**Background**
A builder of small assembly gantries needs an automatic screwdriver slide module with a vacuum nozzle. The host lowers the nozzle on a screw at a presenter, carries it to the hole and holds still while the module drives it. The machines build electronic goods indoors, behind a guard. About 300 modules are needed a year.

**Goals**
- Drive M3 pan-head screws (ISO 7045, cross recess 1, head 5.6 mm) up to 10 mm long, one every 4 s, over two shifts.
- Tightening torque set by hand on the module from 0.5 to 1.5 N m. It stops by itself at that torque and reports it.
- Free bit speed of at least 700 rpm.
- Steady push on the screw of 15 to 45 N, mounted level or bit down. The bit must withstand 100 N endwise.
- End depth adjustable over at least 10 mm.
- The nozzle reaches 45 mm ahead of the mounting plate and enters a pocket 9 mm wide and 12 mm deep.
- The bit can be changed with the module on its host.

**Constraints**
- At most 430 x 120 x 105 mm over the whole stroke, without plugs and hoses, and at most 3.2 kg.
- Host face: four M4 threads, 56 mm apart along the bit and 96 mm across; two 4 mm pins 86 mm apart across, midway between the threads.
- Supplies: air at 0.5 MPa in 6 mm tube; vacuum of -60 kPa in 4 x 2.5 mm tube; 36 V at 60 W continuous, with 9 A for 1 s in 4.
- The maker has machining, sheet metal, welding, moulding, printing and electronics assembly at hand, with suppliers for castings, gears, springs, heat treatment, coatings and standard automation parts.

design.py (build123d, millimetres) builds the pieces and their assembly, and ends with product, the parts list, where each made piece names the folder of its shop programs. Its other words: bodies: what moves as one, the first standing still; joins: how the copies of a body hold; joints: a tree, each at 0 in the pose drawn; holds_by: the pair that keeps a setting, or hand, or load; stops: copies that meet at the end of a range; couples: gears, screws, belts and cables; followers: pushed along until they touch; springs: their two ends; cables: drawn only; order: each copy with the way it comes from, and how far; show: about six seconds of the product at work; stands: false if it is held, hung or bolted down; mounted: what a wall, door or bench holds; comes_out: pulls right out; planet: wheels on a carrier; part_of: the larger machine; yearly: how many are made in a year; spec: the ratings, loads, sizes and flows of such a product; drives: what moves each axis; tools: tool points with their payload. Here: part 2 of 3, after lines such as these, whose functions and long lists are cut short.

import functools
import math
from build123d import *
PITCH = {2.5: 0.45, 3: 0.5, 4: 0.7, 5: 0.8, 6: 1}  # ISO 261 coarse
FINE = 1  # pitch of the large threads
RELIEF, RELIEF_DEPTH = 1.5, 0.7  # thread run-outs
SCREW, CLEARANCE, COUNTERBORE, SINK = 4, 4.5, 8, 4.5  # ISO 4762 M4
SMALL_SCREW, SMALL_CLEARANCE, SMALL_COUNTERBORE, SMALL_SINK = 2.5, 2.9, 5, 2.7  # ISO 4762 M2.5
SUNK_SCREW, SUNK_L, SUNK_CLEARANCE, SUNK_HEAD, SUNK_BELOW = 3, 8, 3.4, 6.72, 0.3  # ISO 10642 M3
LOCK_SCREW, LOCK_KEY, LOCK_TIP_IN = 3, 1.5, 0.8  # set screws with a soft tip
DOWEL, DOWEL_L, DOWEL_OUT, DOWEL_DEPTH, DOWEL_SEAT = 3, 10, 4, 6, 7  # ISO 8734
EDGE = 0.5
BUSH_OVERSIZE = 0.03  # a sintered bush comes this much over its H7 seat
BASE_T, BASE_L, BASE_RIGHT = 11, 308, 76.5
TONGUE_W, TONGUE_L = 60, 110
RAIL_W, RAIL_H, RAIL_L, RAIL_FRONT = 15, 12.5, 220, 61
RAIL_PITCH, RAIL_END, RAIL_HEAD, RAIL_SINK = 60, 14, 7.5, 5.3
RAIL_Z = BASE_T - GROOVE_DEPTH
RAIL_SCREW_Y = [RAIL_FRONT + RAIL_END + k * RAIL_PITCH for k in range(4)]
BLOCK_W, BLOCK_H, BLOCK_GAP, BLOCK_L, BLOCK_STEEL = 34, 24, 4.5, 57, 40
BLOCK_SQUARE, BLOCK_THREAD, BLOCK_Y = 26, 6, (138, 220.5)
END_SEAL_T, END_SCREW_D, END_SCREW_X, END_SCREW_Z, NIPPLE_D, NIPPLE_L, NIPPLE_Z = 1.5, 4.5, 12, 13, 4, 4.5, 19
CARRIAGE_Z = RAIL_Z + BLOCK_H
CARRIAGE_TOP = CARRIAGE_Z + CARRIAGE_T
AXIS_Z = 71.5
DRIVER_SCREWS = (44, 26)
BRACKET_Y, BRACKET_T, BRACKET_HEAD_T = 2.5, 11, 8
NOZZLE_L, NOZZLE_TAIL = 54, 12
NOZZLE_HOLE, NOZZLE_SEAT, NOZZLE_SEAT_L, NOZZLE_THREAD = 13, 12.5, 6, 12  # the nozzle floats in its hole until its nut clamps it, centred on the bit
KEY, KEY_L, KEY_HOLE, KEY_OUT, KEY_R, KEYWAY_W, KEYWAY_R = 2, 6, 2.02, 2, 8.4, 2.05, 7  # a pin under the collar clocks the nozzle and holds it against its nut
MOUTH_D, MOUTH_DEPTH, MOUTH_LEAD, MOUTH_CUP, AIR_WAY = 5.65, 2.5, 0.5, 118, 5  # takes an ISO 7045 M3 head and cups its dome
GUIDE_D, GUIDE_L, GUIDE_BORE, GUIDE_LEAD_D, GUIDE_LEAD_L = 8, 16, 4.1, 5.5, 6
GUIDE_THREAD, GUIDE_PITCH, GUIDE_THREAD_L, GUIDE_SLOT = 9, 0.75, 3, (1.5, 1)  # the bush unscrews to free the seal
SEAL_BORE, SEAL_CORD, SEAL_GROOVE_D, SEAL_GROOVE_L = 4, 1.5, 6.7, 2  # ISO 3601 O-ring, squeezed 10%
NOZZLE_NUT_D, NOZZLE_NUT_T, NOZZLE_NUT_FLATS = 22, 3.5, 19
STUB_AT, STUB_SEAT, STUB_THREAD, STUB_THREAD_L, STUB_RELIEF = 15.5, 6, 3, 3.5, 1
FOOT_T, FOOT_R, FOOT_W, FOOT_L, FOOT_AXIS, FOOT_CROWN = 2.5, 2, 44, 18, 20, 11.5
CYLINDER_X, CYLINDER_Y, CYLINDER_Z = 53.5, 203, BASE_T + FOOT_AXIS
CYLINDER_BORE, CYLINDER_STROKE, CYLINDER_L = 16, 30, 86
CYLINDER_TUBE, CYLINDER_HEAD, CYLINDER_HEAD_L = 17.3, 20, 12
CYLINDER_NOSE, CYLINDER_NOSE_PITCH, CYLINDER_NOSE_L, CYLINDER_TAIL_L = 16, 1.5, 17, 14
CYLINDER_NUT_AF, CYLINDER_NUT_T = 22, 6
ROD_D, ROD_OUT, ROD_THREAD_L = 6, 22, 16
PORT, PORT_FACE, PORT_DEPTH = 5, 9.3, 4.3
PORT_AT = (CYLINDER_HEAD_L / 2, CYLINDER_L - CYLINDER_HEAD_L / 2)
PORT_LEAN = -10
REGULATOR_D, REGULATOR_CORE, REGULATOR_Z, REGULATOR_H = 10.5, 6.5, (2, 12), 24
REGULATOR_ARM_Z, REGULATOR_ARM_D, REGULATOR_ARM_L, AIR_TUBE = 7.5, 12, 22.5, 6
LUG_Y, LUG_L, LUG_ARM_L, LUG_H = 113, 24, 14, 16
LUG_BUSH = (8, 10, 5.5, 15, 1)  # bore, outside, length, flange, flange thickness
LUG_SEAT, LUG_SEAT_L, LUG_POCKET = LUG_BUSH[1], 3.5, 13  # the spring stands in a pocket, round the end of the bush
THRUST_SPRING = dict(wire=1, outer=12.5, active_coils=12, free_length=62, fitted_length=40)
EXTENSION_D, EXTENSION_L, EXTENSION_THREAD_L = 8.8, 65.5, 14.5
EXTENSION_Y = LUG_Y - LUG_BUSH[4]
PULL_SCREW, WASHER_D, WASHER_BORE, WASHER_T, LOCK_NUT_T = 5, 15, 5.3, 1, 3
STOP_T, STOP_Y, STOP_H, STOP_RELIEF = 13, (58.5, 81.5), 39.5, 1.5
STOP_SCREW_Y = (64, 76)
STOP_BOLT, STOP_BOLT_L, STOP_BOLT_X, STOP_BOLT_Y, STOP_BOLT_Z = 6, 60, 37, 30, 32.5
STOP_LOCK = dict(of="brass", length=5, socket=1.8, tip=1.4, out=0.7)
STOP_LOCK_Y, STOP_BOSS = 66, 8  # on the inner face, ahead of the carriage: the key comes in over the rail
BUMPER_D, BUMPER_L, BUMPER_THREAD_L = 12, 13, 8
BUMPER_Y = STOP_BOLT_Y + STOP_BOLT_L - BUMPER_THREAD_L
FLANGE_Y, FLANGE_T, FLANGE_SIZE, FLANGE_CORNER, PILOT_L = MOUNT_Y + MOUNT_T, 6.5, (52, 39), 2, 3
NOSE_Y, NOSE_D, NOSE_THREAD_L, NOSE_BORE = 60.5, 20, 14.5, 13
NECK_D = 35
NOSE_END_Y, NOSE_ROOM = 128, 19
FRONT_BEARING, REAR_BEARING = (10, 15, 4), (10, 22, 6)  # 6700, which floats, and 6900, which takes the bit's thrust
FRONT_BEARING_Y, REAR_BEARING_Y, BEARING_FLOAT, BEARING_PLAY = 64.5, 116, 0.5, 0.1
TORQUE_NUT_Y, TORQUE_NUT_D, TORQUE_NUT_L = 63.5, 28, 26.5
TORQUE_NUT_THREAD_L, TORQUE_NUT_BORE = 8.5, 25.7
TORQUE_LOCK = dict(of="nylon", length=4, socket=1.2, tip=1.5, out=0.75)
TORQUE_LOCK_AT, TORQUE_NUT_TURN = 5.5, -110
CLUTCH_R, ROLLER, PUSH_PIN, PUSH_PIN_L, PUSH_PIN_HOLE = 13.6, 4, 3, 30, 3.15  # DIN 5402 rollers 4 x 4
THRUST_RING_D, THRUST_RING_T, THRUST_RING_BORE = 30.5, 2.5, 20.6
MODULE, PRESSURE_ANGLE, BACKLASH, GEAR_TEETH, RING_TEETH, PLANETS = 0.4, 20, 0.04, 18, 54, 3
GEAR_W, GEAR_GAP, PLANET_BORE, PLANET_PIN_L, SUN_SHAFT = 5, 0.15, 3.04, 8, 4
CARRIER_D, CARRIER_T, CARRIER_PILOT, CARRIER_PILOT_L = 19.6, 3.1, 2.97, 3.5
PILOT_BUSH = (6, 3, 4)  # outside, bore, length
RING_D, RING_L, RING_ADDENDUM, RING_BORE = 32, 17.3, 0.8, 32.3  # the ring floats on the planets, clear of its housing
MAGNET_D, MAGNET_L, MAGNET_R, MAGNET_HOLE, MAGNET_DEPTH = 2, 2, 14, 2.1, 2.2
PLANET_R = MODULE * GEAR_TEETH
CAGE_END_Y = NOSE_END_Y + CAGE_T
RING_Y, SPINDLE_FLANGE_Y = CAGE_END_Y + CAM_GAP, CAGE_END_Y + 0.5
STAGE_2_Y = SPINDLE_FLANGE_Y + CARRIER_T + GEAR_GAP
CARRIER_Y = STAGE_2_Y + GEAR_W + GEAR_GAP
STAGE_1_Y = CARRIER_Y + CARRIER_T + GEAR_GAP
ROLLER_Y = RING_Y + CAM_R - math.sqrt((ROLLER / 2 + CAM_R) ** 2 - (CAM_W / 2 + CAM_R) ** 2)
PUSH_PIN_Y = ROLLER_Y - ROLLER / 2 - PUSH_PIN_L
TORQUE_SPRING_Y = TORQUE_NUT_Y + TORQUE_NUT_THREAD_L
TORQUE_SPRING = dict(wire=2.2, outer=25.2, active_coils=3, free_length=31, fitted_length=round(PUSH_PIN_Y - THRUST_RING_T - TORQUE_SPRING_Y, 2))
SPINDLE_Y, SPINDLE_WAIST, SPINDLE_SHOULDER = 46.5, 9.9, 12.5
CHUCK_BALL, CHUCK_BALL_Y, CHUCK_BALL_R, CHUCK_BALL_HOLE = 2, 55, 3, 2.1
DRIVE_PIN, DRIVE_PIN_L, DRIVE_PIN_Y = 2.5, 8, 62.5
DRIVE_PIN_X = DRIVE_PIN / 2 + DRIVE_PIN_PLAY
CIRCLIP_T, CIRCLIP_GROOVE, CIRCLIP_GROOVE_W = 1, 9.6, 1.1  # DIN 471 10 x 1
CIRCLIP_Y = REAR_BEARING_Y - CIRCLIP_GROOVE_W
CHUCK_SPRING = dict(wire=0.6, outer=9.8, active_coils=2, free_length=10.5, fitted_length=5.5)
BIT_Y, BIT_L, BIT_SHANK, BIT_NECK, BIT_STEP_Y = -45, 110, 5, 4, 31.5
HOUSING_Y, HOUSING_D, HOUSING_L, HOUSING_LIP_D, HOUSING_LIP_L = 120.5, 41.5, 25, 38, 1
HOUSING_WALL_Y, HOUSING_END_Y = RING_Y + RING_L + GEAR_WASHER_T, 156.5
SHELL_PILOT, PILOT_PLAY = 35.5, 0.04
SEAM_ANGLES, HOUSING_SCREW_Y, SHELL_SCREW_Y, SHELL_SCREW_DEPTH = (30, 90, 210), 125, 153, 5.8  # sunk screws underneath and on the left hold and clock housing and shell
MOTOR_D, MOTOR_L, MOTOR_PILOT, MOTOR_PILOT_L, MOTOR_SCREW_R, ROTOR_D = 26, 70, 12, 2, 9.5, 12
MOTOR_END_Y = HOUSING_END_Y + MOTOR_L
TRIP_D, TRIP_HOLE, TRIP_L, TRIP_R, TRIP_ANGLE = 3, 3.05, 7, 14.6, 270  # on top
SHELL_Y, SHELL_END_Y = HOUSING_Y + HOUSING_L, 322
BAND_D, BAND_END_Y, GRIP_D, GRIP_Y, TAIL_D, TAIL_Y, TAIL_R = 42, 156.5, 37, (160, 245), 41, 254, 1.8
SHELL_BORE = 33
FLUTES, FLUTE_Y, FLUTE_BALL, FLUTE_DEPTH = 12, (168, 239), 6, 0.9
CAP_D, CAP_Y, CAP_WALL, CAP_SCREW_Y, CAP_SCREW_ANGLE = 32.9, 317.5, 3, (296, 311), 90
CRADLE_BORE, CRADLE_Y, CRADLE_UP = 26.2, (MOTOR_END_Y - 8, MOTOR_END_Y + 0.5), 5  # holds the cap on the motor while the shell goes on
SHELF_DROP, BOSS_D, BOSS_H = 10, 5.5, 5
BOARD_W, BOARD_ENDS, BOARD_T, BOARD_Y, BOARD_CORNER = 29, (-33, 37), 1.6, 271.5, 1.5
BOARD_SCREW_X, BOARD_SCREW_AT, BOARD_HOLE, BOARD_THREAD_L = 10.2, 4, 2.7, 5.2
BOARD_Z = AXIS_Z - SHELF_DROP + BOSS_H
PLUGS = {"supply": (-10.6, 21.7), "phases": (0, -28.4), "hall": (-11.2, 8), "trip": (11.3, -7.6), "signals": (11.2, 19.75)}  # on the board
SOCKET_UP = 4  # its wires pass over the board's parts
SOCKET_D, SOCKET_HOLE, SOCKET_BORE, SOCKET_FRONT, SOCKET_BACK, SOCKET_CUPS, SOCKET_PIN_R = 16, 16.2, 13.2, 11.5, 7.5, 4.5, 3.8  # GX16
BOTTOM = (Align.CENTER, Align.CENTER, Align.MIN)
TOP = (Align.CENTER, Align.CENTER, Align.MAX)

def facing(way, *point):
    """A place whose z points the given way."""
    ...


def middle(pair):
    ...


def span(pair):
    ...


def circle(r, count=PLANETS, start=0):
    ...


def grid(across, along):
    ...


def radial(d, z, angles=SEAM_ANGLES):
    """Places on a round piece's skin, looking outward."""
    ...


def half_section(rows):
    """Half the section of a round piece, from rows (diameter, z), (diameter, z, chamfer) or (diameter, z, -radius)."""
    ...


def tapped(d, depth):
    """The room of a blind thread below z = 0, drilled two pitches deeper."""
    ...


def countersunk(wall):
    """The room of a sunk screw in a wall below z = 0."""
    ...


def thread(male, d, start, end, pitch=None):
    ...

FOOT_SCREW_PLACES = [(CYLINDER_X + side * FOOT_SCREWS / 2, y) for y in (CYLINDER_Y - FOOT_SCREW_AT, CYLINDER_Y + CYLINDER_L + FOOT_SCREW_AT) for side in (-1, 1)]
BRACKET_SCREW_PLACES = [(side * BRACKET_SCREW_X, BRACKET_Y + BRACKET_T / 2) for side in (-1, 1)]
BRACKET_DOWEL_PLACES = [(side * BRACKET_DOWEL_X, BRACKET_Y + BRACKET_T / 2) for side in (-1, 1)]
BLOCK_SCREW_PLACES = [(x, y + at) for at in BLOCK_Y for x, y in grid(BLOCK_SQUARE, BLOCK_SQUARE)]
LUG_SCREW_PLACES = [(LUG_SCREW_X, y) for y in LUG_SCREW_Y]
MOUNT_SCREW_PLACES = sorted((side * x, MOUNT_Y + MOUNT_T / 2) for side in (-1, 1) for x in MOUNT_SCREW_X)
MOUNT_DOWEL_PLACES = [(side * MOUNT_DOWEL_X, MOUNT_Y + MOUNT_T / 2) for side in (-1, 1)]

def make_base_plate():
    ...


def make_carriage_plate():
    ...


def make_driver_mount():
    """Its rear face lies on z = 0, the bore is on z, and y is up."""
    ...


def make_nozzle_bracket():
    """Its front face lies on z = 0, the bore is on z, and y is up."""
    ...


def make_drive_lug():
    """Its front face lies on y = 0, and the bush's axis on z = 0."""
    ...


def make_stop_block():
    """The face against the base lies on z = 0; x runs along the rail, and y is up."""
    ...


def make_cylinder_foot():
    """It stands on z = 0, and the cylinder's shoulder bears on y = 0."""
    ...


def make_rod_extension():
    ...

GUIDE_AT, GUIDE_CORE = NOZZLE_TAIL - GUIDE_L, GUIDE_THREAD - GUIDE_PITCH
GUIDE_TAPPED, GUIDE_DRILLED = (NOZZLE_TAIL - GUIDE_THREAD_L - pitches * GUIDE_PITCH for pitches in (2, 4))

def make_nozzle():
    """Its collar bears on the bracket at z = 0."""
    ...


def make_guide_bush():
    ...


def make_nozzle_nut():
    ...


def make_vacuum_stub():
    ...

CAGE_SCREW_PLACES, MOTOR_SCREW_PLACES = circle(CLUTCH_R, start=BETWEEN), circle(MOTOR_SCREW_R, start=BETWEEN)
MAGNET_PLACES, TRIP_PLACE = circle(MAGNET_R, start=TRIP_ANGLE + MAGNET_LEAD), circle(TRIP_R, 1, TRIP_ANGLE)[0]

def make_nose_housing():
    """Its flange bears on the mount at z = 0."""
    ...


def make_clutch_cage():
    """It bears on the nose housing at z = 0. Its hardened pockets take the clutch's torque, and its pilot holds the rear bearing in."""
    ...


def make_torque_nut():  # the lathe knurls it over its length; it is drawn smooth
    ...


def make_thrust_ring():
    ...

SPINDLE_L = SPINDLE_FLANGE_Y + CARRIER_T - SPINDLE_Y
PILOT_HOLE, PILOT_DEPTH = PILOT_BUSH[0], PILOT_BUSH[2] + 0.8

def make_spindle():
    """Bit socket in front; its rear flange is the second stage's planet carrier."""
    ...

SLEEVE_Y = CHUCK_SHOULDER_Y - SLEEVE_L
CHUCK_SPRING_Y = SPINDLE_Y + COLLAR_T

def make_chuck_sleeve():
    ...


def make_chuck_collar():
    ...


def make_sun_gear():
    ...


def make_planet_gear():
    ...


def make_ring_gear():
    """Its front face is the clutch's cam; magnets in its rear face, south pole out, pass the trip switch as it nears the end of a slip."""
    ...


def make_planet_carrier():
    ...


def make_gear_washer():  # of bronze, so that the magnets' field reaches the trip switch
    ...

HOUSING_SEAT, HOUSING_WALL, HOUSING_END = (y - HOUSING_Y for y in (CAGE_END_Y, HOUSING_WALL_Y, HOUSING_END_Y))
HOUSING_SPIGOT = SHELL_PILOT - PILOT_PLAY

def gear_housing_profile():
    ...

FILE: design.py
def make_gear_housing():
    """It slides straight onto the nose housing's neck and stops on the cage."""
    with BuildPart() as housing:
        revolve(half_section(gear_housing_profile()), Axis.Z)
        with Locations(*[facing("-Z", x, y, HOUSING_WALL) for x, y in MOTOR_SCREW_PLACES]):
            CounterBoreHole(SMALL_CLEARANCE / 2, SMALL_COUNTERBORE / 2, SMALL_SINK)
        with Locations((*TRIP_PLACE, HOUSING_WALL)):
            Cylinder(TRIP_HOLE / 2, HOUSING_END - HOUSING_WALL, align=BOTTOM, mode=Mode.SUBTRACT)
        with Locations(*radial(HOUSING_D, HOUSING_SCREW_Y - HOUSING_Y)):
            add(countersunk((HOUSING_D - NECK_D) / 2), mode=Mode.SUBTRACT)
        with Locations(*radial(HOUSING_SPIGOT, SHELL_SCREW_Y - HOUSING_Y)):
            add(tapped(SUNK_SCREW, SHELL_SCREW_DEPTH), mode=Mode.SUBTRACT)
    return housing.part


SHELL_L = SHELL_END_Y - SHELL_Y


def cap_screw_places(d, zero):
    return [place for y in CAP_SCREW_Y for place in radial(d, y - zero, [CAP_SCREW_ANGLE])]


def shell_profile():
    band, grip, flare, tail, seat = (y - SHELL_Y for y in (BAND_END_Y, *GRIP_Y, TAIL_Y, HOUSING_END_Y))
    return [(SHELL_PILOT, 0, EDGE), (BAND_D, 0, EDGE), (BAND_D, band, -2), (GRIP_D, grip, -2), (GRIP_D, flare, -20), (TAIL_D, tail, -20), (TAIL_D, SHELL_L, -TAIL_R),
            (SHELL_BORE, SHELL_L, EDGE), (SHELL_BORE, seat + 2), (SHELL_PILOT, seat)]


FLUTE_R = GRIP_D / 2 - FLUTE_DEPTH + FLUTE_BALL / 2


def make_driver_shell():
    ball, (start, end) = FLUTE_BALL / 2, (y - SHELL_Y for y in FLUTE_Y)
    with BuildPart() as flute:
        revolve(half_section([(0, start - ball), (FLUTE_BALL, start - ball, -ball + 0.01), (FLUTE_BALL, end + ball, -ball + 0.01), (0, end + ball)]), Axis.Z)
    with BuildPart() as shell:
        revolve(half_section(shell_profile()), Axis.Z)
        with PolarLocations(FLUTE_R, FLUTES):
            add(flute.part, mode=Mode.SUBTRACT)
        with Locations(*radial(BAND_D, SHELL_SCREW_Y - SHELL_Y)):
            add(countersunk((BAND_D - SHELL_PILOT) / 2), mode=Mode.SUBTRACT)
        with Locations(*cap_screw_places(TAIL_D, SHELL_Y)):
            add(countersunk((TAIL_D - SHELL_BORE) / 2), mode=Mode.SUBTRACT)
    return shell.part


BOARD_SCREW_PLACES = [(side * BOARD_SCREW_X, y) for y in (BOARD_ENDS[0] + BOARD_SCREW_AT, BOARD_ENDS[1] - BOARD_SCREW_AT) for side in (-1, 1)]
BOSS_PLACES = [(x, y + BOARD_Y - CAP_Y) for x, y in BOARD_SCREW_PLACES]
CRADLE_FRONT, SHELF_FRONT, CRADLE_REAR = (y - CAP_Y for y in (*CRADLE_Y, MOTOR_END_Y))


def cap_profile():
    return [(0, SHELF_FRONT), (CRADLE_BORE, SHELF_FRONT), (CRADLE_BORE, CRADLE_FRONT, EDGE), (CAP_D, CRADLE_FRONT, EDGE), (CAP_D, CAP_WALL, EDGE), (0, CAP_WALL)]


def make_rear_cap():
    """The cap stands on z = 0; its shelf carries the board and ends in a cradle round the motor, and +y is down."""
    above = (Align.CENTER, Align.MAX, Align.MAX)
    with BuildPart() as cap:
        revolve(half_section(cap_profile()), Axis.Z)
        with Locations((0, -CRADLE_UP, 0)):
            Box(SHELL_BORE, SHELL_BORE, -CRADLE_FRONT, align=above, mode=Mode.SUBTRACT)
        with Locations((0, SHELF_DROP, 0)):
            Box(SHELL_BORE, SHELL_BORE, -CRADLE_REAR, align=above, mode=Mode.SUBTRACT)
        with Locations(*[facing("-Y", x, SHELF_DROP, z) for x, z in BOSS_PLACES]):
            Cylinder(BOSS_D / 2, BOSS_H, align=BOTTOM)
            with Locations((0, 0, BOSS_H)):
                add(tapped(SMALL_SCREW, BOARD_THREAD_L), mode=Mode.SUBTRACT)
        with Locations((0, -SOCKET_UP)):
            Cylinder(SOCKET_HOLE / 2, CAP_WALL, align=BOTTOM, mode=Mode.SUBTRACT)
        with Locations(*cap_screw_places(CAP_D, CAP_Y)):
            Cylinder(SUNK_SCREW / 2, SUNK_L, align=TOP, mode=Mode.SUBTRACT)
    return cap.part


def make_driver_board():
    with BuildPart() as board:
        with BuildSketch():
            with Locations((0, middle(BOARD_ENDS))):
                RectangleRounded(BOARD_W, span(BOARD_ENDS), BOARD_CORNER)
            with Locations(*BOARD_SCREW_PLACES):
                Circle(BOARD_HOLE / 2, mode=Mode.SUBTRACT)
        extrude(amount=BOARD_T)
    return board.part


def tube(outside, bore, length):
    with BuildPart() as part:
        Cylinder(outside / 2, length, align=BOTTOM)
        Hole(bore / 2)
    return part.part


def coil(spring):
    return tube(spring["outer"], spring["outer"] - 2 * spring["wire"], spring["fitted_length"])


def make_thrust_spring():
    return coil(THRUST_SPRING)


def make_torque_spring():
    return coil(TORQUE_SPRING)


def make_chuck_spring():
    return coil(CHUCK_SPRING)


# ---------------------------------------------------------------- bought parts
def socket(across, depth, top):
    with BuildPart() as room:
        with BuildSketch(Plane.XY.offset(top)):
            RegularPolygon(across / 2, 6, major_radius=False)
        extrude(amount=-depth)
    return room.part


def make_cap_screw(d, length):  # ISO 4762
    head, key = {2.5: (4.5, 2), 4: (7, 3), 5: (8.5, 4), 6: (10, 5)}[d]
    with BuildPart() as screw:
        revolve(half_section([(0, -length), (d, -length, 0.11 * d), (d, 0), (head, 0), (head, d, 0.09 * d), (0, d)]), Axis.Z)
        add(socket(key, 0.55 * d, d), mode=Mode.SUBTRACT)
    return screw.part


def make_countersunk_screw():  # ISO 10642
    with BuildPart() as screw:
        revolve(half_section([(0, -SUNK_L), (SUNK_SCREW, -SUNK_L, 0.3), (SUNK_SCREW, (SUNK_SCREW - SUNK_HEAD) / 2), (SUNK_HEAD, 0), (0, 0)]), Axis.Z)
        add(socket(2, 1.1, 0), mode=Mode.SUBTRACT)
    return screw.part


def make_lock_screw(size):
    """The end of its tip lies on z = 0."""
    with BuildPart() as screw:
        with Locations((0, 0, size["out"])):
            Cylinder(LOCK_SCREW / 2, size["length"] - size["out"], align=BOTTOM)
            chamfer(screw.edges().filter_by(GeomType.CIRCLE), 0.6 * PITCH[LOCK_SCREW])
            Cylinder(size["tip"] / 2, LOCK_TIP_IN, align=BOTTOM, mode=Mode.SUBTRACT)
        add(socket(LOCK_KEY, size["socket"], size["length"]), mode=Mode.SUBTRACT)
    return screw.part


def make_lock_tip(size):
    with BuildPart() as tip:
        Cylinder(size["tip"] / 2, size["out"] + LOCK_TIP_IN, align=BOTTOM)
        chamfer(tip.edges().sort_by(Axis.Z)[0], 0.08 * size["tip"])
    return tip.part


def make_nut(d, across, thickness):
    with BuildPart() as nut:
        with BuildSketch():
            RegularPolygon(across / 2, 6, major_radius=False)
        extrude(amount=thickness)
        revolve(half_section([(d, 0), (across, 0), (1.2 * across, 0.06 * across), (1.2 * across, thickness - 0.06 * across), (across, thickness), (d, thickness)]), Axis.Z, mode=Mode.INTERSECT)
    return nut.part


def make_pin(d, length):
    with BuildPart() as pin:
        Cylinder(d / 2, length, align=BOTTOM)
        chamfer(pin.edges().filter_by(GeomType.CIRCLE), d / 10)
    return pin.part


def make_ball(d):
    with BuildPart() as ball:
        Sphere(d / 2)
    return ball.part


def make_seal():
    with BuildPart() as ring:
        Torus((SEAL_BORE + SEAL_CORD) / 2, SEAL_CORD / 2)
    return ring.part


def make_bearing_inner(size):
    bore, outside, width = size
    with BuildPart() as ring:
        revolve(half_section([(bore, 0, 0.3), (bore + 0.32 * (outside - bore), 0), (bore + 0.32 * (outside - bore), width), (bore, width, 0.3)]), Axis.Z)
    return ring.part


def make_bearing_outer(size):
    bore, outside, width = size
    shield, land = bore + 0.32 * (outside - bore) + 0.1, outside - 0.3 * (outside - bore)
    with BuildPart() as ring:
        revolve(half_section([(shield, 0.3), (land, 0.3), (land, 0), (outside, 0, 0.3), (outside, width, 0.3), (land, width), (land, width - 0.3), (shield, width - 0.3)]), Axis.Z)
    return ring.part


def make_circlip():
    inner = CIRCLIP_GROOVE / 2
    with BuildPart() as ring:
        with BuildSketch():
            with Locations((0, -0.35)):
                Circle(inner + 1.45)
            with Locations((0, 0.6 * inner)):
                Rectangle(8.4, inner + 1, align=(Align.CENTER, Align.MIN))
            Circle(inner + 3.3, mode=Mode.INTERSECT)
            Circle(inner, mode=Mode.SUBTRACT)
            Rectangle(2.4, 2 * inner, align=(Align.CENTER, Align.MIN), mode=Mode.SUBTRACT)
            with Locations((0, inner + 1.2)), GridLocations(5.4, 0, 2, 1):
                Circle(0.75, mode=Mode.SUBTRACT)
        extrude(amount=CIRCLIP_T)
    return ring.part


def rail_section(play):
    w, h = RAIL_W / 2 + play, RAIL_H + play
    with BuildSketch(Plane.XZ) as section:
        with BuildLine():
            Polyline((0, 0), (w, 0), (w, 0.35 * RAIL_H), (w - 1.5, 0.5 * RAIL_H), (w - 1.5, 0.65 * RAIL_H), (w, 0.77 * RAIL_H), (w, h - 1), (w - 1, h), (0, h), close=True)
        make_face()
        mirror(about=Plane.YZ)
    return section.sketch


def make_rail():
    with BuildPart() as rail:
        extrude(rail_section(0), RAIL_L, dir=(0, 1, 0))
        with Locations(*[(0, y - RAIL_FRONT, RAIL_H) for y in RAIL_SCREW_Y]):
            CounterBoreHole(CLEARANCE / 2, RAIL_HEAD / 2, RAIL_SINK)
    return rail.part


def make_guide_block():
    """The steel body between its return caps and end seals, with their screws and grease nipples."""
    height, end = BLOCK_H - BLOCK_GAP, BLOCK_L / 2
    with BuildPart() as block:
        with Locations((0, 0, BLOCK_GAP)):
            Box(BLOCK_W, BLOCK_STEEL, height, align=BOTTOM)
            Box(BLOCK_W - 1, BLOCK_L - 2 * END_SEAL_T, height - 1, align=BOTTOM)
            Box(BLOCK_W - 2, BLOCK_L, height - 1.5, align=BOTTOM)
        extrude(rail_section(0.05), BLOCK_L, both=True, mode=Mode.SUBTRACT)
        with Locations((0, 0, BLOCK_H)), GridLocations(BLOCK_SQUARE, BLOCK_SQUARE, 2, 2):
            Cylinder(SCREW / 2, BLOCK_THREAD, align=TOP, mode=Mode.SUBTRACT)
        for way, y in (("+Y", end), ("-Y", -end)):
            with Locations(*[facing(way, side * END_SCREW_X, y, END_SCREW_Z) for side in (-1, 1)]):
                Cylinder(END_SCREW_D / 2, 1.2, align=BOTTOM)
            with Locations(facing(way, 0, y, NIPPLE_Z)):
                add(make_nut(2, NIPPLE_D + 1, 2))
                Cylinder(NIPPLE_D / 2, NIPPLE_L, align=BOTTOM)
        chamfer([edge for k in (0, -1) for edge in block.edges().group_by(Axis.Y)[k]], 1)
    return block.part


def make_cylinder_body():
    """The front shoulder lies on z = 0, and the ports face -y."""
    head, rear, roll = CYLINDER_HEAD_L, CYLINDER_L - CYLINDER_HEAD_L, CYLINDER_TUBE + 1.2
    with BuildPart() as body:
        revolve(half_section([(ROD_D + 0.05, -CYLINDER_NOSE_L), (CYLINDER_NOSE, -CYLINDER_NOSE_L, 0.9), (CYLINDER_NOSE, 0), (CYLINDER_HEAD, 0, EDGE), (CYLINDER_HEAD, head, EDGE), (roll, head), (roll, head + 3, 0.4),
                              (CYLINDER_TUBE, head + 3), (CYLINDER_TUBE, rear - 3), (roll, rear - 3, 0.4), (roll, rear), (CYLINDER_HEAD, rear, EDGE), (CYLINDER_HEAD, CYLINDER_L, EDGE), (CYLINDER_NOSE, CYLINDER_L),
                              (CYLINDER_NOSE, CYLINDER_L + CYLINDER_TAIL_L, 1.2), (0, CYLINDER_L + CYLINDER_TAIL_L), (0, rear), (CYLINDER_BORE, rear), (CYLINDER_BORE, head), (ROD_D + 0.05, head)]), Axis.Z)
        with Locations(*[facing("-Y", 0, -PORT_FACE, z) for z in PORT_AT]):
            Cylinder(4.8, 2, align=BOTTOM, mode=Mode.SUBTRACT)
            Cylinder(PORT / 2, PORT_DEPTH + 0.7, align=TOP, mode=Mode.SUBTRACT)
        with Locations((0, PORT_DEPTH - PORT_FACE + 0.4, CYLINDER_L / 2)):  # the passages to both chambers
            Cylinder(0.75, span(PORT_AT), mode=Mode.SUBTRACT)
    return body.part


def make_cylinder_rod():
    front, rear, tip = CYLINDER_HEAD_L + CYLINDER_STROKE, CYLINDER_L - CYLINDER_HEAD_L, -ROD_OUT - ROD_THREAD_L
    with BuildPart() as rod:
        revolve(half_section([(0, tip), (ROD_D, tip, 0.6), (ROD_D, front), (CYLINDER_BORE - 0.06, front, 1), (CYLINDER_BORE - 0.06, rear, 1), (0, rear)]), Axis.Z)
        with Locations((0, 0, 0.5 - ROD_OUT)), GridLocations(10, 0, 2, 1):  # spanner flats
            Box(5, ROD_D, 4, align=BOTTOM, mode=Mode.SUBTRACT)
    return rod.part


def make_regulator_stem():
    """The banjo stem with its lock nut and needle; it seats on the port at z = 0."""
    low, high = REGULATOR_Z
    with BuildPart() as stem:
        revolve(half_section([(2, -PORT_DEPTH + 0.6), (PORT, -PORT_DEPTH + 0.6, 0.5), (PORT, 0), (9, 0), (9, low), (REGULATOR_CORE, low), (REGULATOR_CORE, high), (7, high), (7, high + 4), (7.6, high + 4, 0.3),
                              (7.6, high + 6, 0.3), (4, high + 6), (4, high + 7), (6.8, high + 7, 0.4), (6.8, REGULATOR_H, 0.6), (0, REGULATOR_H), (0, REGULATOR_ARM_Z + 1.5), (2, REGULATOR_ARM_Z + 1.5)]), Axis.Z)
        with Locations((0, 0, high)):
            add(make_nut(PORT, 8, 3.5))
        with Locations(facing("+Y", 0, 0, REGULATOR_ARM_Z)):
            Cylinder(1, REGULATOR_CORE, align=BOTTOM, mode=Mode.SUBTRACT)
    return stem.part


def make_regulator_body():
    with BuildPart() as body:
        with Locations((0, 0, REGULATOR_Z[0])):
            Cylinder(REGULATOR_D / 2, span(REGULATOR_Z), align=BOTTOM)
        with Locations(facing("+Y", 0, 0, REGULATOR_ARM_Z)):
            add(revolve(half_section([(0, 0), (8, 0), (8, 8), (REGULATOR_ARM_D, 9.5, -1), (REGULATOR_ARM_D, REGULATOR_ARM_L, 0.4), (0, REGULATOR_ARM_L)]), Axis.Z, mode=Mode.PRIVATE))
            Cylinder(1.5, REGULATOR_ARM_L, align=BOTTOM, mode=Mode.SUBTRACT)
            with Locations((0, 0, REGULATOR_ARM_L)):
                Cylinder(AIR_TUBE / 2, 12, align=TOP, mode=Mode.SUBTRACT)
                Cylinder(4, 4, align=TOP, mode=Mode.SUBTRACT)
        Hole(REGULATOR_CORE / 2)
    return body.part


def make_regulator_collar():
    with BuildPart() as collar:
        revolve(half_section([(AIR_TUBE, -4), (8, -4), (8, 1.2), (13, 1.2, 0.3), (13, 3, -0.8), (AIR_TUBE, 3, 0.6)]), Axis.Z)
    return collar.part


def make_lug_bush():
    """Rolled from strip and sold oversize; its flange seats on z = 0."""
    bore, outside, length, flange, wall = LUG_BUSH
    lead, end = 0.6, wall - length
    with BuildPart() as bush:
        revolve(half_section([(bore, end), (outside - 2 * lead * math.tan(math.radians(20)), end), (outside, end + lead), (outside, 0), (flange, 0), (flange, wall), (bore, wall, -0.9 * wall)]), Axis.Z)
        Box(0.18, flange, 3 * length, align=(Align.CENTER, Align.MAX, Align.CENTER), mode=Mode.SUBTRACT)  # the joint
    return bush.part


def make_bumper():
    with BuildPart() as bumper:
        revolve(half_section([(STOP_BOLT, 0), (BUMPER_D, 0, EDGE), (BUMPER_D, BUMPER_L, -1), (0, BUMPER_L), (0, BUMPER_THREAD_L), (STOP_BOLT, BUMPER_THREAD_L)]), Axis.Z)
    return bumper.part


def make_bit():
    """Cross point at z = 0; a groove for the chuck's ball and a half-moon end."""
    step, groove, flat = BIT_STEP_Y - BIT_Y, CHUCK_BALL_Y - BIT_Y, DRIVE_PIN_Y - DRIVE_PIN / 2 - BIT_Y
    with BuildPart() as bit:
        revolve(half_section([(0, 0), (1, 0), (BIT_NECK, 3), (BIT_NECK, step - 1.5), (BIT_SHANK, step), (BIT_SHANK, BIT_L, 0.3), (0, BIT_L)]), Axis.Z)
        with Locations((0, 0, groove)):
            Torus(CHUCK_BALL_R, CHUCK_BALL / 2 + 0.05, mode=Mode.SUBTRACT)
        with Locations((0, 0, flat)):
            Box(BIT_SHANK, BIT_SHANK, BIT_L, align=(Align.MIN, Align.CENTER, Align.MIN), mode=Mode.SUBTRACT)
        with GridLocations(BIT_NECK + 0.7, BIT_NECK + 0.7, 2, 2):
            Box(BIT_NECK, BIT_NECK, 4, align=BOTTOM, mode=Mode.SUBTRACT)
    return bit.part


def make_motor_stator():
    """Its mounting face lies on z = 0."""
    shaft = SUN_SHAFT + 0.04
    with BuildPart() as stator:
        revolve(half_section([(shaft, -MOTOR_PILOT_L), (MOTOR_PILOT, -MOTOR_PILOT_L, 0.3), (MOTOR_PILOT, 0), (MOTOR_D, 0, EDGE), (MOTOR_D, MOTOR_L, EDGE), (0, MOTOR_L), (0, MOTOR_L - 4), (shaft, MOTOR_L - 4),
                              (shaft, MOTOR_L - 10), (ROTOR_D + 0.6, MOTOR_L - 10), (ROTOR_D + 0.6, 8), (shaft, 8)]), Axis.Z)
        with Locations(*MOTOR_SCREW_PLACES):
            Cylinder(SMALL_SCREW / 2, 5, align=BOTTOM, mode=Mode.SUBTRACT)
    return stator.part


def make_motor_rotor():
    tip = STAGE_1_Y - HOUSING_END_Y
    with BuildPart() as rotor:
        revolve(half_section([(0, tip), (SUN_SHAFT, tip), (SUN_SHAFT, 8.1), (ROTOR_D, 8.1), (ROTOR_D, MOTOR_L - 10.1), (SUN_SHAFT, MOTOR_L - 10.1), (SUN_SHAFT, MOTOR_L - 5), (0, MOTOR_L - 5)]), Axis.Z)
        with Locations((0, 0, tip)):  # the first stage's sun comes on the shaft
            add(make_sun_gear())
    return rotor.part


def make_socket_shell():
    with BuildPart() as shell:
        revolve(half_section([(SOCKET_BORE, -SOCKET_BACK), (SOCKET_D, -SOCKET_BACK), (SOCKET_D, -2.5), (19, -2.5), (19, 0), (SOCKET_D, 0), (SOCKET_D, SOCKET_FRONT, 0.4), (SOCKET_BORE, SOCKET_FRONT)]), Axis.Z)
        with Locations((0, -SOCKET_BORE / 2, 1)):  # the slot for the plug's key
            Box(2.2, 1.2, SOCKET_FRONT, align=BOTTOM, mode=Mode.SUBTRACT)
    return shell.part


def make_socket_insert():
    with BuildPart() as insert:
        with Locations((0, 0, -SOCKET_BACK)):
            Cylinder(SOCKET_BORE / 2, SOCKET_BACK + 1, align=BOTTOM)
        with Locations(*[(x, y, -SOCKET_BACK - SOCKET_CUPS) for x, y in [(0, 0), *circle(SOCKET_PIN_R, 6)]]):
            Cylinder(0.5, SOCKET_CUPS + SOCKET_BACK + SOCKET_FRONT - 2, align=BOTTOM)
    return insert.part


# ---------------------------------------------------------------- assembly
def on_axis(y, x=0, down=0):
    """A place on the bit's axis, or beside it, looking to the rear."""
    return facing("+Y", x, y, AXIS_Z - down)


def on_rod(y):
    return facing("+Y", CYLINDER_X, y, CYLINDER_Z)


CYLINDER = on_rod(CYLINDER_Y) * Rot(0, 0, PORT_LEAN)
REGULATORS = [CYLINDER * facing("-Y", 0, -PORT_FACE, z) * Rot(0, 0, turn) for z, turn in zip(PORT_AT, (0, 180))]
TORQUE_NUT = on_axis(TORQUE_NUT_Y) * Rot(0, 0, TORQUE_NUT_TURN)
TORQUE_LOCK_TIP = TORQUE_NUT * facing("+X", NOSE_D / 2, 0, TORQUE_LOCK_AT)
STOP_LOCK_TIP = facing("-X", STOP_BOLT_X - STOP_BOLT / 2, STOP_LOCK_Y, STOP_BOLT_Z)
HOUSING_SCREWS, SHELL_SCREWS = ([on_axis(y) * place for place in radial(d - 2 * SUNK_BELOW, 0)] for d, y in ((HOUSING_D, HOUSING_SCREW_Y), (BAND_D, SHELL_SCREW_Y)))
TRIP_Y = HOUSING_WALL_Y + 0.2
PLANET_PLACES = [(y, x, down) for y in (STAGE_2_Y, STAGE_1_Y) for x, down in circle(PLANET_R)]

if __name__ == "__main__":
    m4 = {length: make_cap_screw(SCREW, length) for length in (12, 14, 16)}
    dowel, planet_pin, push_pin = make_pin(DOWEL, DOWEL_L), make_pin(DOWEL, PLANET_PIN_L), make_pin(PUSH_PIN, PUSH_PIN_L)
    small_screw, board_screw, sunk_screw = make_cap_screw(SMALL_SCREW, 8), make_cap_screw(SMALL_SCREW, 6), make_countersunk_screw()
    block, foot, planet = make_guide_block(), make_cylinder_foot(), make_planet_gear()
    stem, swivel, release = make_regulator_stem(), make_regulator_body(), make_regulator_collar()
    roller, magnet = make_pin(ROLLER, ROLLER), make_pin(MAGNET_D, MAGNET_L)
    assembly = Compound(children=[
        Location() * make_base_plate(),  # Base plate-1
        Pos(0, RAIL_FRONT, RAIL_Z) * make_rail(),  # Rail-1
        *[Pos(0, y, RAIL_Z + RAIL_H - RAIL_SINK) * m4[14] for y in RAIL_SCREW_Y],  # Rail screw
        *[Pos(0, y, RAIL_Z) * block for y in BLOCK_Y],  # Guide block
        Pos(0, 0, CARRIAGE_Z) * make_carriage_plate(),  # Carriage plate-1
        *[Pos(x, y, CARRIAGE_TOP - SINK) * m4[12] for x, y in BLOCK_SCREW_PLACES],  # Block screw
        facing("-Y", 0, FLANGE_Y, AXIS_Z) * make_driver_mount(),  # Driver mount-1
        *[Pos(x, y, CARRIAGE_TOP - DOWEL_L + DOWEL_OUT) * dowel for x, y in MOUNT_DOWEL_PLACES],  # Mount dowel
        *[facing("-Z", x, y, CARRIAGE_Z + SINK) * m4[14] for x, y in MOUNT_SCREW_PLACES],  # Mount screw
        Pos(0, LUG_Y, CYLINDER_Z) * make_drive_lug(),  # Drive lug-1
        *[Pos(x, y, CARRIAGE_TOP - SINK) * m4[14] for x, y in LUG_SCREW_PLACES],  # Lug screw
        facing("-Y", CYLINDER_X, LUG_Y, CYLINDER_Z) * Rot(0, 0, 90) * make_lug_bush(),  # Lug bush-1
        Pos(CYLINDER_X, CYLINDER_Y, BASE_T) * foot,  # Cylinder foot-1
        Pos(CYLINDER_X, CYLINDER_Y + CYLINDER_L, BASE_T) * Rot(0, 0, 180) * foot,  # Cylinder foot-2
        *[Pos(x, y, BASE_T + FOOT_T) * m4[12] for x, y in FOOT_SCREW_PLACES],  # Foot screw
        CYLINDER * make_cylinder_body(),  # Cylinder body-1
        on_rod(CYLINDER_Y) * make_cylinder_rod(),  # Cylinder rod-1
        on_rod(CYLINDER_Y - FOOT_T - CYLINDER_NUT_T) * Rot(0, 0, -15) * make_nut(CYLINDER_NOSE, CYLINDER_NUT_AF, CYLINDER_NUT_T),  # Cylinder nut-1
        *[place * stem for place in REGULATORS],  # Regulator stem
        *[place * swivel for place in REGULATORS],  # Regulator body
        *[place * facing("+Y", 0, REGULATOR_ARM_L, REGULATOR_ARM_Z) * release for place in REGULATORS],  # Regulator collar
        on_rod(EXTENSION_Y + EXTENSION_L) * make_nut(ROD_D, 10, LOCK_NUT_T),  # Rod lock nut-1
        on_rod(EXTENSION_Y) * Rot(0, 0, 90) * make_rod_extension(),  # Rod extension-1
        on_rod(LUG_Y + LUG_SEAT_L) * make_thrust_spring(),  # Thrust spring-1
        on_rod(EXTENSION_Y - WASHER_T) * tube(WASHER_D, WASHER_BORE, WASHER_T),  # Pull washer-1
        facing("-Y", CYLINDER_X, EXTENSION_Y - WASHER_T, CYLINDER_Z) * make_cap_screw(PULL_SCREW, 12),  # Pull screw-1
        Location(Plane.YZ) * Pos(middle(STOP_Y), 0, TONGUE_W / 2) * make_stop_block(),  # Stop block-1
        *[facing("+X", TONGUE_W / 2 + STOP_T - SINK, y, BASE_T / 2) * m4[16] for y in STOP_SCREW_Y],  # Stop block screw
        facing("-Y", STOP_BOLT_X, STOP_BOLT_Y, STOP_BOLT_Z) * make_cap_screw(STOP_BOLT, STOP_BOLT_L),  # Stop bolt-1

        STOP_LOCK_TIP * make_lock_screw(STOP_LOCK),  # Stop lock screw-1
        STOP_LOCK_TIP * make_lock_tip(STOP_LOCK),  # Stop lock tip-1
        facing("+Y", STOP_BOLT_X, BUMPER_Y, STOP_BOLT_Z) * make_bumper(),  # Stop bumper-1
        facing("-Y", 0, BRACKET_Y, AXIS_Z) * make_nozzle_bracket(),  # Nozzle bracket-1
        *[Pos(x, y, BASE_T - DOWEL_L + DOWEL_OUT) * dowel for x, y in BRACKET_DOWEL_PLACES],  # Bracket dowel
        *[facing("-Z", x, y, SINK) * m4[14] for x, y in BRACKET_SCREW_PLACES],  # Bracket screw
        on_axis(BRACKET_Y - KEY_OUT, 0, KEY_R) * make_pin(KEY, KEY_L),  # Nozzle key-1
        on_axis(BRACKET_Y) * make_nozzle(),  # Nozzle-1
        on_axis(BRACKET_Y + GUIDE_AT - SEAL_GROOVE_L / 2) * make_seal(),  # Nozzle seal-1
        on_axis(BRACKET_Y + GUIDE_AT) * make_guide_bush(),  # Guide bush-1
        on_axis(BRACKET_Y + BRACKET_HEAD_T) * make_nozzle_nut(),  # Nozzle nut-1
        facing("+X", STUB_SEAT, BRACKET_Y - STUB_AT, AXIS_Z) * make_vacuum_stub(),  # Vacuum stub-1
        on_axis(FLANGE_Y) * make_nose_housing(),  # Nose housing-1
        *[on_axis(FLANGE_Y + FLANGE_T, *at) * m4[14] for at in grid(*DRIVER_SCREWS)],  # Driver screw
        on_axis(FRONT_BEARING_Y) * make_bearing_outer(FRONT_BEARING),  # Front bearing outer ring-1
        on_axis(FRONT_BEARING_Y) * make_bearing_inner(FRONT_BEARING),  # Front bearing inner ring-1
        on_axis(REAR_BEARING_Y) * make_bearing_outer(REAR_BEARING),  # Rear bearing outer ring-1
        on_axis(REAR_BEARING_Y) * make_bearing_inner(REAR_BEARING),  # Rear bearing inner ring-1
        on_axis(SPINDLE_Y) * make_spindle(),  # Spindle-1
        on_axis(CIRCLIP_Y + 0.05) * make_circlip(),  # Spindle circlip-1
        Pos(DRIVE_PIN_X, DRIVE_PIN_Y, AXIS_Z - DRIVE_PIN_L / 2) * make_pin(DRIVE_PIN, DRIVE_PIN_L),  # Drive pin-1
        on_axis(CHUCK_BALL_Y, 0, CHUCK_BALL_R) * make_ball(CHUCK_BALL),  # Chuck ball-1
        on_axis(SLEEVE_Y) * make_chuck_sleeve(),  # Chuck sleeve-1
        on_axis(CHUCK_SPRING_Y) * make_chuck_spring(),  # Chuck spring-1
        on_axis(SPINDLE_Y) * make_chuck_collar(),  # Chuck collar-1
        on_axis(BIT_Y) * make_bit(),  # Bit-1
        TORQUE_NUT * make_torque_nut(),  # Torque nut-1
        TORQUE_LOCK_TIP * make_lock_screw(TORQUE_LOCK),  # Torque lock screw-1
        TORQUE_LOCK_TIP * make_lock_tip(TORQUE_LOCK),  # Torque lock tip-1
        on_axis(TORQUE_SPRING_Y) * make_torque_spring(),  # Torque spring-1
        on_axis(PUSH_PIN_Y - THRUST_RING_T) * make_thrust_ring(),  # Thrust ring-1
        *[on_axis(PUSH_PIN_Y, *at) * push_pin for at in circle(CLUTCH_R)],  # Push pin
        on_axis(NOSE_END_Y) * make_clutch_cage(),  # Clutch cage-1
        *[on_axis(CAGE_END_Y - SMALL_SINK, *at) * small_screw for at in CAGE_SCREW_PLACES],  # Cage screw
        *[on_axis(ROLLER_Y) * place * roller for place in radial(2 * CLUTCH_R - ROLLER, 0, range(0, 360, 360 // PLANETS))],  # Clutch roller
        on_axis(RING_Y) * make_ring_gear(),  # Ring gear-1
        *[on_axis(RING_Y + RING_L - MAGNET_DEPTH, *at) * magnet for at in MAGNET_PLACES],  # Trip magnet
        *[on_axis(y - GEAR_GAP - CARRIER_T + 0.05, *at) * planet_pin for y, *at in PLANET_PLACES],  # Planet pin
        *[on_axis(*at) * Rot(0, 0, 180 / GEAR_TEETH) * planet for at in PLANET_PLACES],  # Planet gear
        on_axis(CARRIER_Y) * make_planet_carrier(),  # Planet carrier-1
        on_axis(STAGE_2_Y) * make_sun_gear(),  # Sun gear-1
        on_axis(SPINDLE_Y + SPINDLE_L - PILOT_BUSH[2]) * tube(PILOT_HOLE + BUSH_OVERSIZE, *PILOT_BUSH[1:]),  # Pilot bush-1
        on_axis(RING_Y + RING_L) * make_gear_washer(),  # Gear washer-1
        on_axis(HOUSING_Y) * make_gear_housing(),  # Gear housing-1
        *[place * sunk_screw for place in HOUSING_SCREWS],  # Housing screw
        on_axis(HOUSING_END_Y) * make_motor_stator(),  # Motor stator-1
        on_axis(HOUSING_END_Y) * make_motor_rotor(),  # Motor rotor-1
        *[on_axis(HOUSING_WALL_Y + SMALL_SINK, *at) * Rot(180, 0, 0) * small_screw for at in MOTOR_SCREW_PLACES],  # Motor screw
        on_axis(TRIP_Y, *TRIP_PLACE) * make_pin(TRIP_D, TRIP_L),  # Trip switch-1
        on_axis(SHELL_Y) * make_driver_shell(),  # Driver shell-1
        *[place * sunk_screw for place in SHELL_SCREWS],  # Shell screw
        on_axis(CAP_Y) * make_rear_cap(),  # Rear cap-1
        *[on_axis(0) * place * sunk_screw for place in cap_screw_places(TAIL_D - 2 * SUNK_BELOW, 0)],  # Cap screw
        Pos(0, BOARD_Y, BOARD_Z) * make_driver_board(),  # Driver board-1
        *[Pos(x, BOARD_Y + y, BOARD_Z + BOARD_T) * board_screw for x, y in BOARD_SCREW_PLACES],  # Board screw
        on_axis(CAP_Y, 0, -SOCKET_UP) * make_socket_shell(),  # Socket shell-1
        on_axis(CAP_Y, 0, -SOCKET_UP) * make_socket_insert(),  # Socket insert-1
        on_axis(CAP_Y + CAP_WALL, 0, -SOCKET_UP) * make_nut(SOCKET_D, 18, 2.4),  # Socket nut-1
    ])


def copies(name, count, first=1):
    return [f"{name}-{k}" for k in range(first, first + count)]


def made(name, material, finish, *threads):
    return {name: {"folder": name.lower().replace(" ", "_"), "material": material, "finish": finish, **({"threads": list(threads)} if threads else {})}}


def lock_screw(name, size, finish, grams, tip):
    bought = f"set screw with {size['of']} tip M{LOCK_SCREW} x {size['length']}, socket {LOCK_KEY}"
    return {f"{name} screw": {"bought": bought, "material": "steel, 45H", "finish": finish, "grams": grams, "threads": [thread(True, LOCK_SCREW, size["out"], size["length"])]}, f"{name} tip": {"bought": bought, **tip}}


def put(names, way=None, travel=None, **words):
    return {"put": [names] if isinstance(names, str) else names, **({"from": way, "travel": travel} if way else {}), **words}


def wire(d, finish, *points):
    return {"d": d, "finish": finish, "through": [["carriage", list(at), list(way)] for at, way in points]}


def put_radially(name, places):
    return [put(f"{name}-{k}", list(place.z_axis.direction), 12) for k, place in enumerate(places, 1)]


def lead(x, y, up, way=None):
    return (x, y, AXIS_Z + up), way or REAR


def down_into(name, mated, header, bend, heading, along=0):
    """A lead's last bend, and its way straight down through an upright plug."""
    x, y, top = PLUGS[name][0], BOARD_Y + PLUGS[name][1] + along, BOARD_Z + BOARD_T
    return ((x - bend * heading[0], y - bend * heading[1], top + mated + bend), heading), ((x, y, top + mated), BELOW), ((x, y, top + header), BELOW)


def phase_loop(x):
    """One turn between the motor and the flat plug at x."""
    y, low, r, lean = middle((MOTOR_END_Y, BOARD_Y + BOARD_ENDS[0])), BOARD_Z + BOARD_T + 1 - AXIS_Z, PHASE_LOOP_R, -PHASE_LOOP_PITCH / (2 * math.pi * PHASE_LOOP_R)
    turn = [lead(x + PHASE_LOOP_PITCH * (1 - k / 4), y + r * sin, low + r * (1 - cos), [lean, cos, sin]) for k, (cos, sin) in enumerate(((1, 0), (0, 1), (-1, 0), (0, -1), (1, 0)))]
    return lead(x + PHASE_LOOP_PITCH + 0.6, MOTOR_END_Y, low), *turn, lead(x, BOARD_Y + BOARD_ENDS[0] + 1, low)


ABOVE, BELOW, FRONT, REAR, RIGHT, LEFT = [0, 0, 1], [0, 0, -1], [0, -1, 0], [0, 1, 0], [1, 0, 0], [-1, 0, 0]
ALUMINIUM, SILVER = "aluminium 6061-T6", "aluminium"
GUIDE = "low profile rail 15, 220 long, with two ball guide blocks, 7.8 kN each"
AIR_CYLINDER = "round air cylinder 16 x 30, ISO 6432, double acting, 121 N at 6 bar"
REGULATOR = "elbow flow regulator M5, meter-out, 6 mm push-in, 10 bar"
MOTOR = "brushless motor 26 x 70 with Hall sensors and pinion, 36 V, 12800 rpm, 0.04 N m rated, 0.135 N m peak"
SOCKET = "GX16 panel socket, 7 pins, 125 V, 5 A"
BLACK = "blackened steel"
SOCKET_CUPS_Y, PHASE_LOOP_R, PHASE_LOOP_PITCH = CAP_Y - SOCKET_BACK - SOCKET_CUPS, 5, 7
STAGES = [("spindle", "Sun gear-1", "carrier", 1), ("carrier", "Motor rotor-1", "rotor", 4)]

product = {
    "name": "Automatic screwdriver slide module with vacuum nozzle",
    "yearly": 300,
    "pieces": {
        **made("Base plate", ALUMINIUM, SILVER),
        **made("Carriage plate", ALUMINIUM, SILVER),
        **made("Driver mount", ALUMINIUM, SILVER),
        **made("Nozzle bracket", ALUMINIUM, SILVER),
        **made("Drive lug", ALUMINIUM, SILVER),
        **made("Stop block", ALUMINIUM, SILVER),
        **made("Cylinder foot", "steel DC01", "nickel"),
        **made("Rod extension", "stainless steel 303", "stainless steel", thread(False, PULL_SCREW, 0, EXTENSION_THREAD_L), thread(False, ROD_D, EXTENSION_L - EXTENSION_THREAD_L, EXTENSION_L)),
        **made("Thrust spring", "spring steel", "steel"),
        **made("Nozzle", "stainless steel 303", "polished stainless steel", thread(True, NOZZLE_THREAD, NOZZLE_SEAT_L + RELIEF, NOZZLE_TAIL, FINE), thread(False, STUB_THREAD, (STUB_SEAT, 0, -STUB_AT), (AIR_WAY / 2, 0, -STUB_AT)),
               thread(False, GUIDE_THREAD, GUIDE_TAPPED, NOZZLE_TAIL, GUIDE_PITCH)),
        **made("Guide bush", "phosphor bronze", "bronze", thread(True, GUIDE_THREAD, GUIDE_L - GUIDE_THREAD_L, GUIDE_L, GUIDE_PITCH)),
        **made("Nozzle nut", "stainless steel 303", "stainless steel", thread(False, NOZZLE_THREAD, 0, NOZZLE_NUT_T, FINE)),
        **made("Vacuum stub", "stainless steel 303", "stainless steel", thread(True, STUB_THREAD, -STUB_THREAD_L, -STUB_RELIEF)),
        **made("Nose housing", "aluminium 7075-T6", "black anodised", thread(True, NOSE_D, NOSE_Y - FLANGE_Y, NOSE_Y - FLANGE_Y + NOSE_THREAD_L, FINE)),
        **made("Clutch cage", "alloy steel 42CrMo4", "steel"),
        **made("Gear housing", ALUMINIUM, "black anodised"),
        **made("Driver shell", ALUMINIUM, "matt black anodised"),
        **made("Rear cap", ALUMINIUM, "black anodised"),
        **made("Torque nut", "free-cutting steel 11SMnPb30", BLACK, thread(False, NOSE_D, 0, TORQUE_NUT_THREAD_L, FINE)),
        **made("Torque spring", "spring steel", BLACK),
        **made("Thrust ring", "alloy steel 42CrMo4", BLACK),
        **made("Spindle", "alloy steel 42CrMo4", BLACK),
        **made("Chuck sleeve", "stainless steel 420", "polished stainless steel"),
        **made("Chuck collar", "stainless steel 303", "stainless steel"),
        **made("Chuck spring", "spring steel", "steel"),
        **made("Ring gear", "alloy steel 42CrMo4", "steel"),
        **made("Planet gear", "alloy steel 42CrMo4", "steel"),
        **made("Sun gear", "alloy steel 42CrMo4", "steel"),
        **made("Planet carrier", "alloy steel 42CrMo4", "steel"),
        **made("Gear washer", "phosphor bronze", "bronze"),
        **made("Driver board", "FR4", "green plastic"),
        "Rail": {"bought": GUIDE, "material": "bearing steel", "finish": "ground steel", "grams": 275},
        "Guide block": {"bought": GUIDE, "material": "bearing steel", "finish": "ground steel", "grams": 150,
                        "threads": [thread(False, SCREW, (x, y, BLOCK_H), (x, y, BLOCK_H - BLOCK_THREAD)) for x, y in grid(BLOCK_SQUARE, BLOCK_SQUARE)]},
        "Cylinder body": {"bought": AIR_CYLINDER, "material": "stainless steel 304 and aluminium", "finish": SILVER, "grams": 66,
                          "threads": [thread(True, CYLINDER_NOSE, -CYLINDER_NOSE_L, 0, CYLINDER_NOSE_PITCH), *(thread(False, PORT, (0, -PORT_FACE, z), (0, PORT_DEPTH - PORT_FACE, z)) for z in PORT_AT)]},
        "Cylinder rod": {"bought": AIR_CYLINDER, "material": "stainless steel", "finish": "chrome", "grams": 28, "threads": [thread(True, ROD_D, -ROD_OUT - ROD_THREAD_L, -ROD_OUT)]},
        "Cylinder nut": {"bought": "cylinder nose nut M16 x 1.5, 22 across flats", "material": "steel", "finish": "nickel", "grams": 10, "threads": [thread(False, CYLINDER_NOSE, 0, CYLINDER_NUT_T, CYLINDER_NOSE_PITCH)]},
        "Regulator stem": {"bought": REGULATOR, "material": "brass, nickel plated", "finish": "nickel", "grams": 7, "threads": [thread(True, PORT, 0.6 - PORT_DEPTH, 0)]},
        "Regulator body": {"bought": REGULATOR, "material": "PBT", "finish": "black plastic", "grams": 2.5},
        "Regulator collar": {"bought": REGULATOR, "material": "acetal", "finish": "#1450e6 plastic", "grams": 0.3},
        "Lug bush": {"bought": "flanged composite bush 8 x 10 x 5.5, flange 15", "material": "mild steel strip with sintered bronze and PTFE lining", "finish": "tin-plated steel", "grams": 1.9},
        "Stop bumper": {"bought": "urethane bumper cap 12 x 13 with M6 insert, 90 Shore A", "material": "polyurethane", "finish": "#c8803c plastic", "grams": 2.5, "threads": [thread(False, STOP_BOLT, 0, BUMPER_THREAD_L)]},
        **lock_screw("Stop lock", STOP_LOCK, BLACK, 0.15, {"material": "brass", "finish": "brass", "grams": 0.02}),
        **lock_screw("Torque lock", TORQUE_LOCK, "zinc steel", 0.11, {"material": "pa66", "finish": "white nylon", "grams": 0.003}),
        "Nozzle seal": {"bought": "ORING 4x1.5", "material": "rubber NBR"},
        "Bit": {"bought": "screwdriver bit PH1, 5 mm half-moon shank, 4 mm neck, 110 long", "material": "tool steel S2, 60 HRC", "finish": "polished steel", "grams": 12},
        **{f"Front bearing {ring} ring": {"bought": "ball bearing 6700 ZZ, 10 x 15 x 4", "material": "bearing steel", "finish": "steel", "grams": grams} for ring, grams in (("inner", 0.7), ("outer", 1.2))},
        **{f"Rear bearing {ring} ring": {"bought": "BEARING 6900"} for ring in ("inner", "outer")},
        "Spindle circlip": {"bought": "external circlip 10 x 1, DIN 471", "material": "spring steel", "finish": BLACK, "grams": 0.4},
        "Motor stator": {"bought": MOTOR, "material": "steel and copper", "finish": "steel", "grams": 140,
                         "threads": [thread(False, SMALL_SCREW, (x, y, 0), (x, y, 5)) for x, y in MOTOR_SCREW_PLACES]},
        "Motor rotor": {"bought": MOTOR, "material": "steel and NdFeB", "finish": "steel", "grams": 45},
        "Trip switch": {"bought": "Hall switch in a 3 mm barrel, 5 V, open collector, with lead and plug", "material": "brass", "finish": "nickel", "grams": 0.3},
        "Trip magnet": {"bought": "MAGNET 2x2"},
        "Socket shell": {"bought": SOCKET, "material": "zinc alloy, nickel plated", "finish": "nickel", "grams": 9.6, "threads": [thread(True, SOCKET_D, 0, SOCKET_FRONT, FINE)]},
        "Socket insert": {"bought": SOCKET, "material": "phenolic with brass pins", "finish": "black plastic", "grams": 2},
        "Socket nut": {"bought": "panel nut M16 x 1, 18 across flats", "material": "brass, nickel plated", "finish": "nickel", "grams": 1.4, "threads": [thread(False, SOCKET_D, 0, 2.4, FINE)]},
        "Pilot bush": {"bought": "sintered bronze bush, ISO 2795, 3 x 6 x 4", "material": "sintered bronze, oil-soaked", "finish": "bronze", "grams": 0.6},
        "Clutch roller": {"bought": "cylindrical roller 4 x 4, DIN 5402", "material": "bearing steel, 60 HRC", "finish": "ground steel", "grams": 0.39},
        "Chuck ball": {"bought": "BALL 2"},
        **{name: {"bought": f"hardened dowel pin {d} m6 x {length}, steel, ISO 8734", "material": "hardened steel, 60 HRC", "finish": "ground steel", "grams": round(0.0062 * d * d * length, 2)}
           for name, d, length in (("Mount dowel", DOWEL, DOWEL_L), ("Bracket dowel", DOWEL, DOWEL_L), ("Planet pin", DOWEL, PLANET_PIN_L), ("Push pin", PUSH_PIN, PUSH_PIN_L),
                                   ("Drive pin", DRIVE_PIN, DRIVE_PIN_L), ("Nozzle key", KEY, KEY_L))},
        **{name: {"bought": "ISO4762 M4x14", "finish": BLACK} for name in ("Rail screw", "Mount screw", "Lug screw", "Bracket screw", "Driver screw")},
        **{name: {"bought": "ISO4762 M4x12", "finish": BLACK} for name in ("Block screw", "Foot screw")},
        "Stop block screw": {"bought": "ISO4762 M4x16", "finish": BLACK},
        "Stop bolt": {"bought": "socket head cap screw M6 x 60, threaded to the head", "material": "steel, 12.9", "finish": BLACK, "grams": 14, "threads": [thread(True, STOP_BOLT, -STOP_BOLT_L, -1)]},
        "Pull screw": {"bought": "ISO4762 M5x12", "finish": BLACK},
        "Pull washer": {"bought": "large or penny washer ISO7093 M5, 15 x 1, zinc steel", "material": "steel", "finish": "zinc steel", "grams": 1.2},
        "Rod lock nut": {"bought": "ISO4035 M6"},
        **{name: {"bought": "ISO4762 M2.5x8", "finish": BLACK} for name in ("Motor screw", "Cage screw")},
        "Board screw": {"bought": "ISO4762 M2.5x6", "finish": BLACK},
        **{name: {"bought": "ISO10642 M3x8", "finish": BLACK} for name in ("Housing screw", "Shell screw", "Cap screw")},
    },
    "bodies": {
        "frame": ["Base plate-1"],
        # Ring gear and magnets stand still only up to the set torque; then they slip a third of a turn, and rollers, push pins and thrust ring lift 0.86
        "carriage": ["Carriage plate-1", *copies("Guide block", 2), *copies("Block screw", 8), "Driver mount-1", *copies("Mount dowel", 2), *copies("Mount screw", 4), "Drive lug-1", *copies("Lug screw", 2), "Lug bush-1",
                     "Thrust spring-1", "Nose housing-1", *copies("Driver screw", 4), "Front bearing outer ring-1", "Rear bearing outer ring-1", "Torque spring-1", "Thrust ring-1", *copies("Push pin", 3),
                     "Clutch cage-1", *copies("Cage screw", 3), *copies("Clutch roller", 3), "Ring gear-1", *copies("Trip magnet", 3), "Gear washer-1", "Gear housing-1", *copies("Housing screw", 3),
                     "Motor stator-1", *copies("Motor screw", 3), "Trip switch-1", "Driver shell-1", *copies("Shell screw", 3),
                     "Rear cap-1", *copies("Cap screw", 2), "Driver board-1", *copies("Board screw", 4), "Socket shell-1", "Socket insert-1", "Socket nut-1"],
        "piston rod": ["Cylinder rod-1", "Rod lock nut-1", "Rod extension-1", "Pull washer-1", "Pull screw-1"],
        # With the sleeve pulled, the chuck's ball gives way outward and the bit comes out
        "spindle": ["Spindle-1", "Front bearing inner ring-1", "Rear bearing inner ring-1", "Spindle circlip-1", "Drive pin-1", "Pilot bush-1", "Chuck ball-1", "Chuck spring-1", "Chuck collar-1", "Bit-1", *copies("Planet pin", 3)],
        "chuck sleeve": ["Chuck sleeve-1"],
        "torque nut": ["Torque nut-1", "Torque lock screw-1", "Torque lock tip-1"],
        "stop bolt": ["Stop bolt-1", "Stop bumper-1"],
        "carrier": ["Planet carrier-1", "Sun gear-1", *copies("Planet pin", 3, 4)],
        "rotor": ["Motor rotor-1"],
        **{f"planet {k}": [f"Planet gear-{k}"] for k in range(1, 7)},
    },
    # Fixing screws and bumper take a medium threadlocker, which also seals the stub; the nozzle's nut and bush and what is set by hand go in without.
    "joins": [
        *[[pin, "Carriage plate-1", "press"] for pin in copies("Mount dowel", 2)],
        *[[pin, "Base plate-1", "press"] for pin in copies("Bracket dowel", 2)],
        *[[pin, "Spindle-1", "press"] for pin in (*copies("Planet pin", 3), "Drive pin-1", "Pilot bush-1", "Chuck collar-1", "Front bearing inner ring-1", "Rear bearing inner ring-1")],
        *[[pin, "Planet carrier-1", "press"] for pin in (*copies("Planet pin", 3, 4), "Sun gear-1")],
        *[[magnet, "Ring gear-1", "glue"] for magnet in copies("Trip magnet", 3)],
        ["Lug bush-1", "Drive lug-1", "press"], ["Nozzle key-1", "Nozzle bracket-1", "glue"],  # a pressed key would bulge the nozzle's hole
        *[[f"Regulator body-{k}", f"Regulator stem-{k}", "press"] for k in (1, 2)],  # as sold it swivels stiffly on the stem's seals
        ["Socket insert-1", "Socket shell-1", "press"],  # as sold it is keyed in its shell
        ["Trip switch-1", "Gear housing-1", "glue"], ["Spindle circlip-1", "Spindle-1", "snap"],
    ],
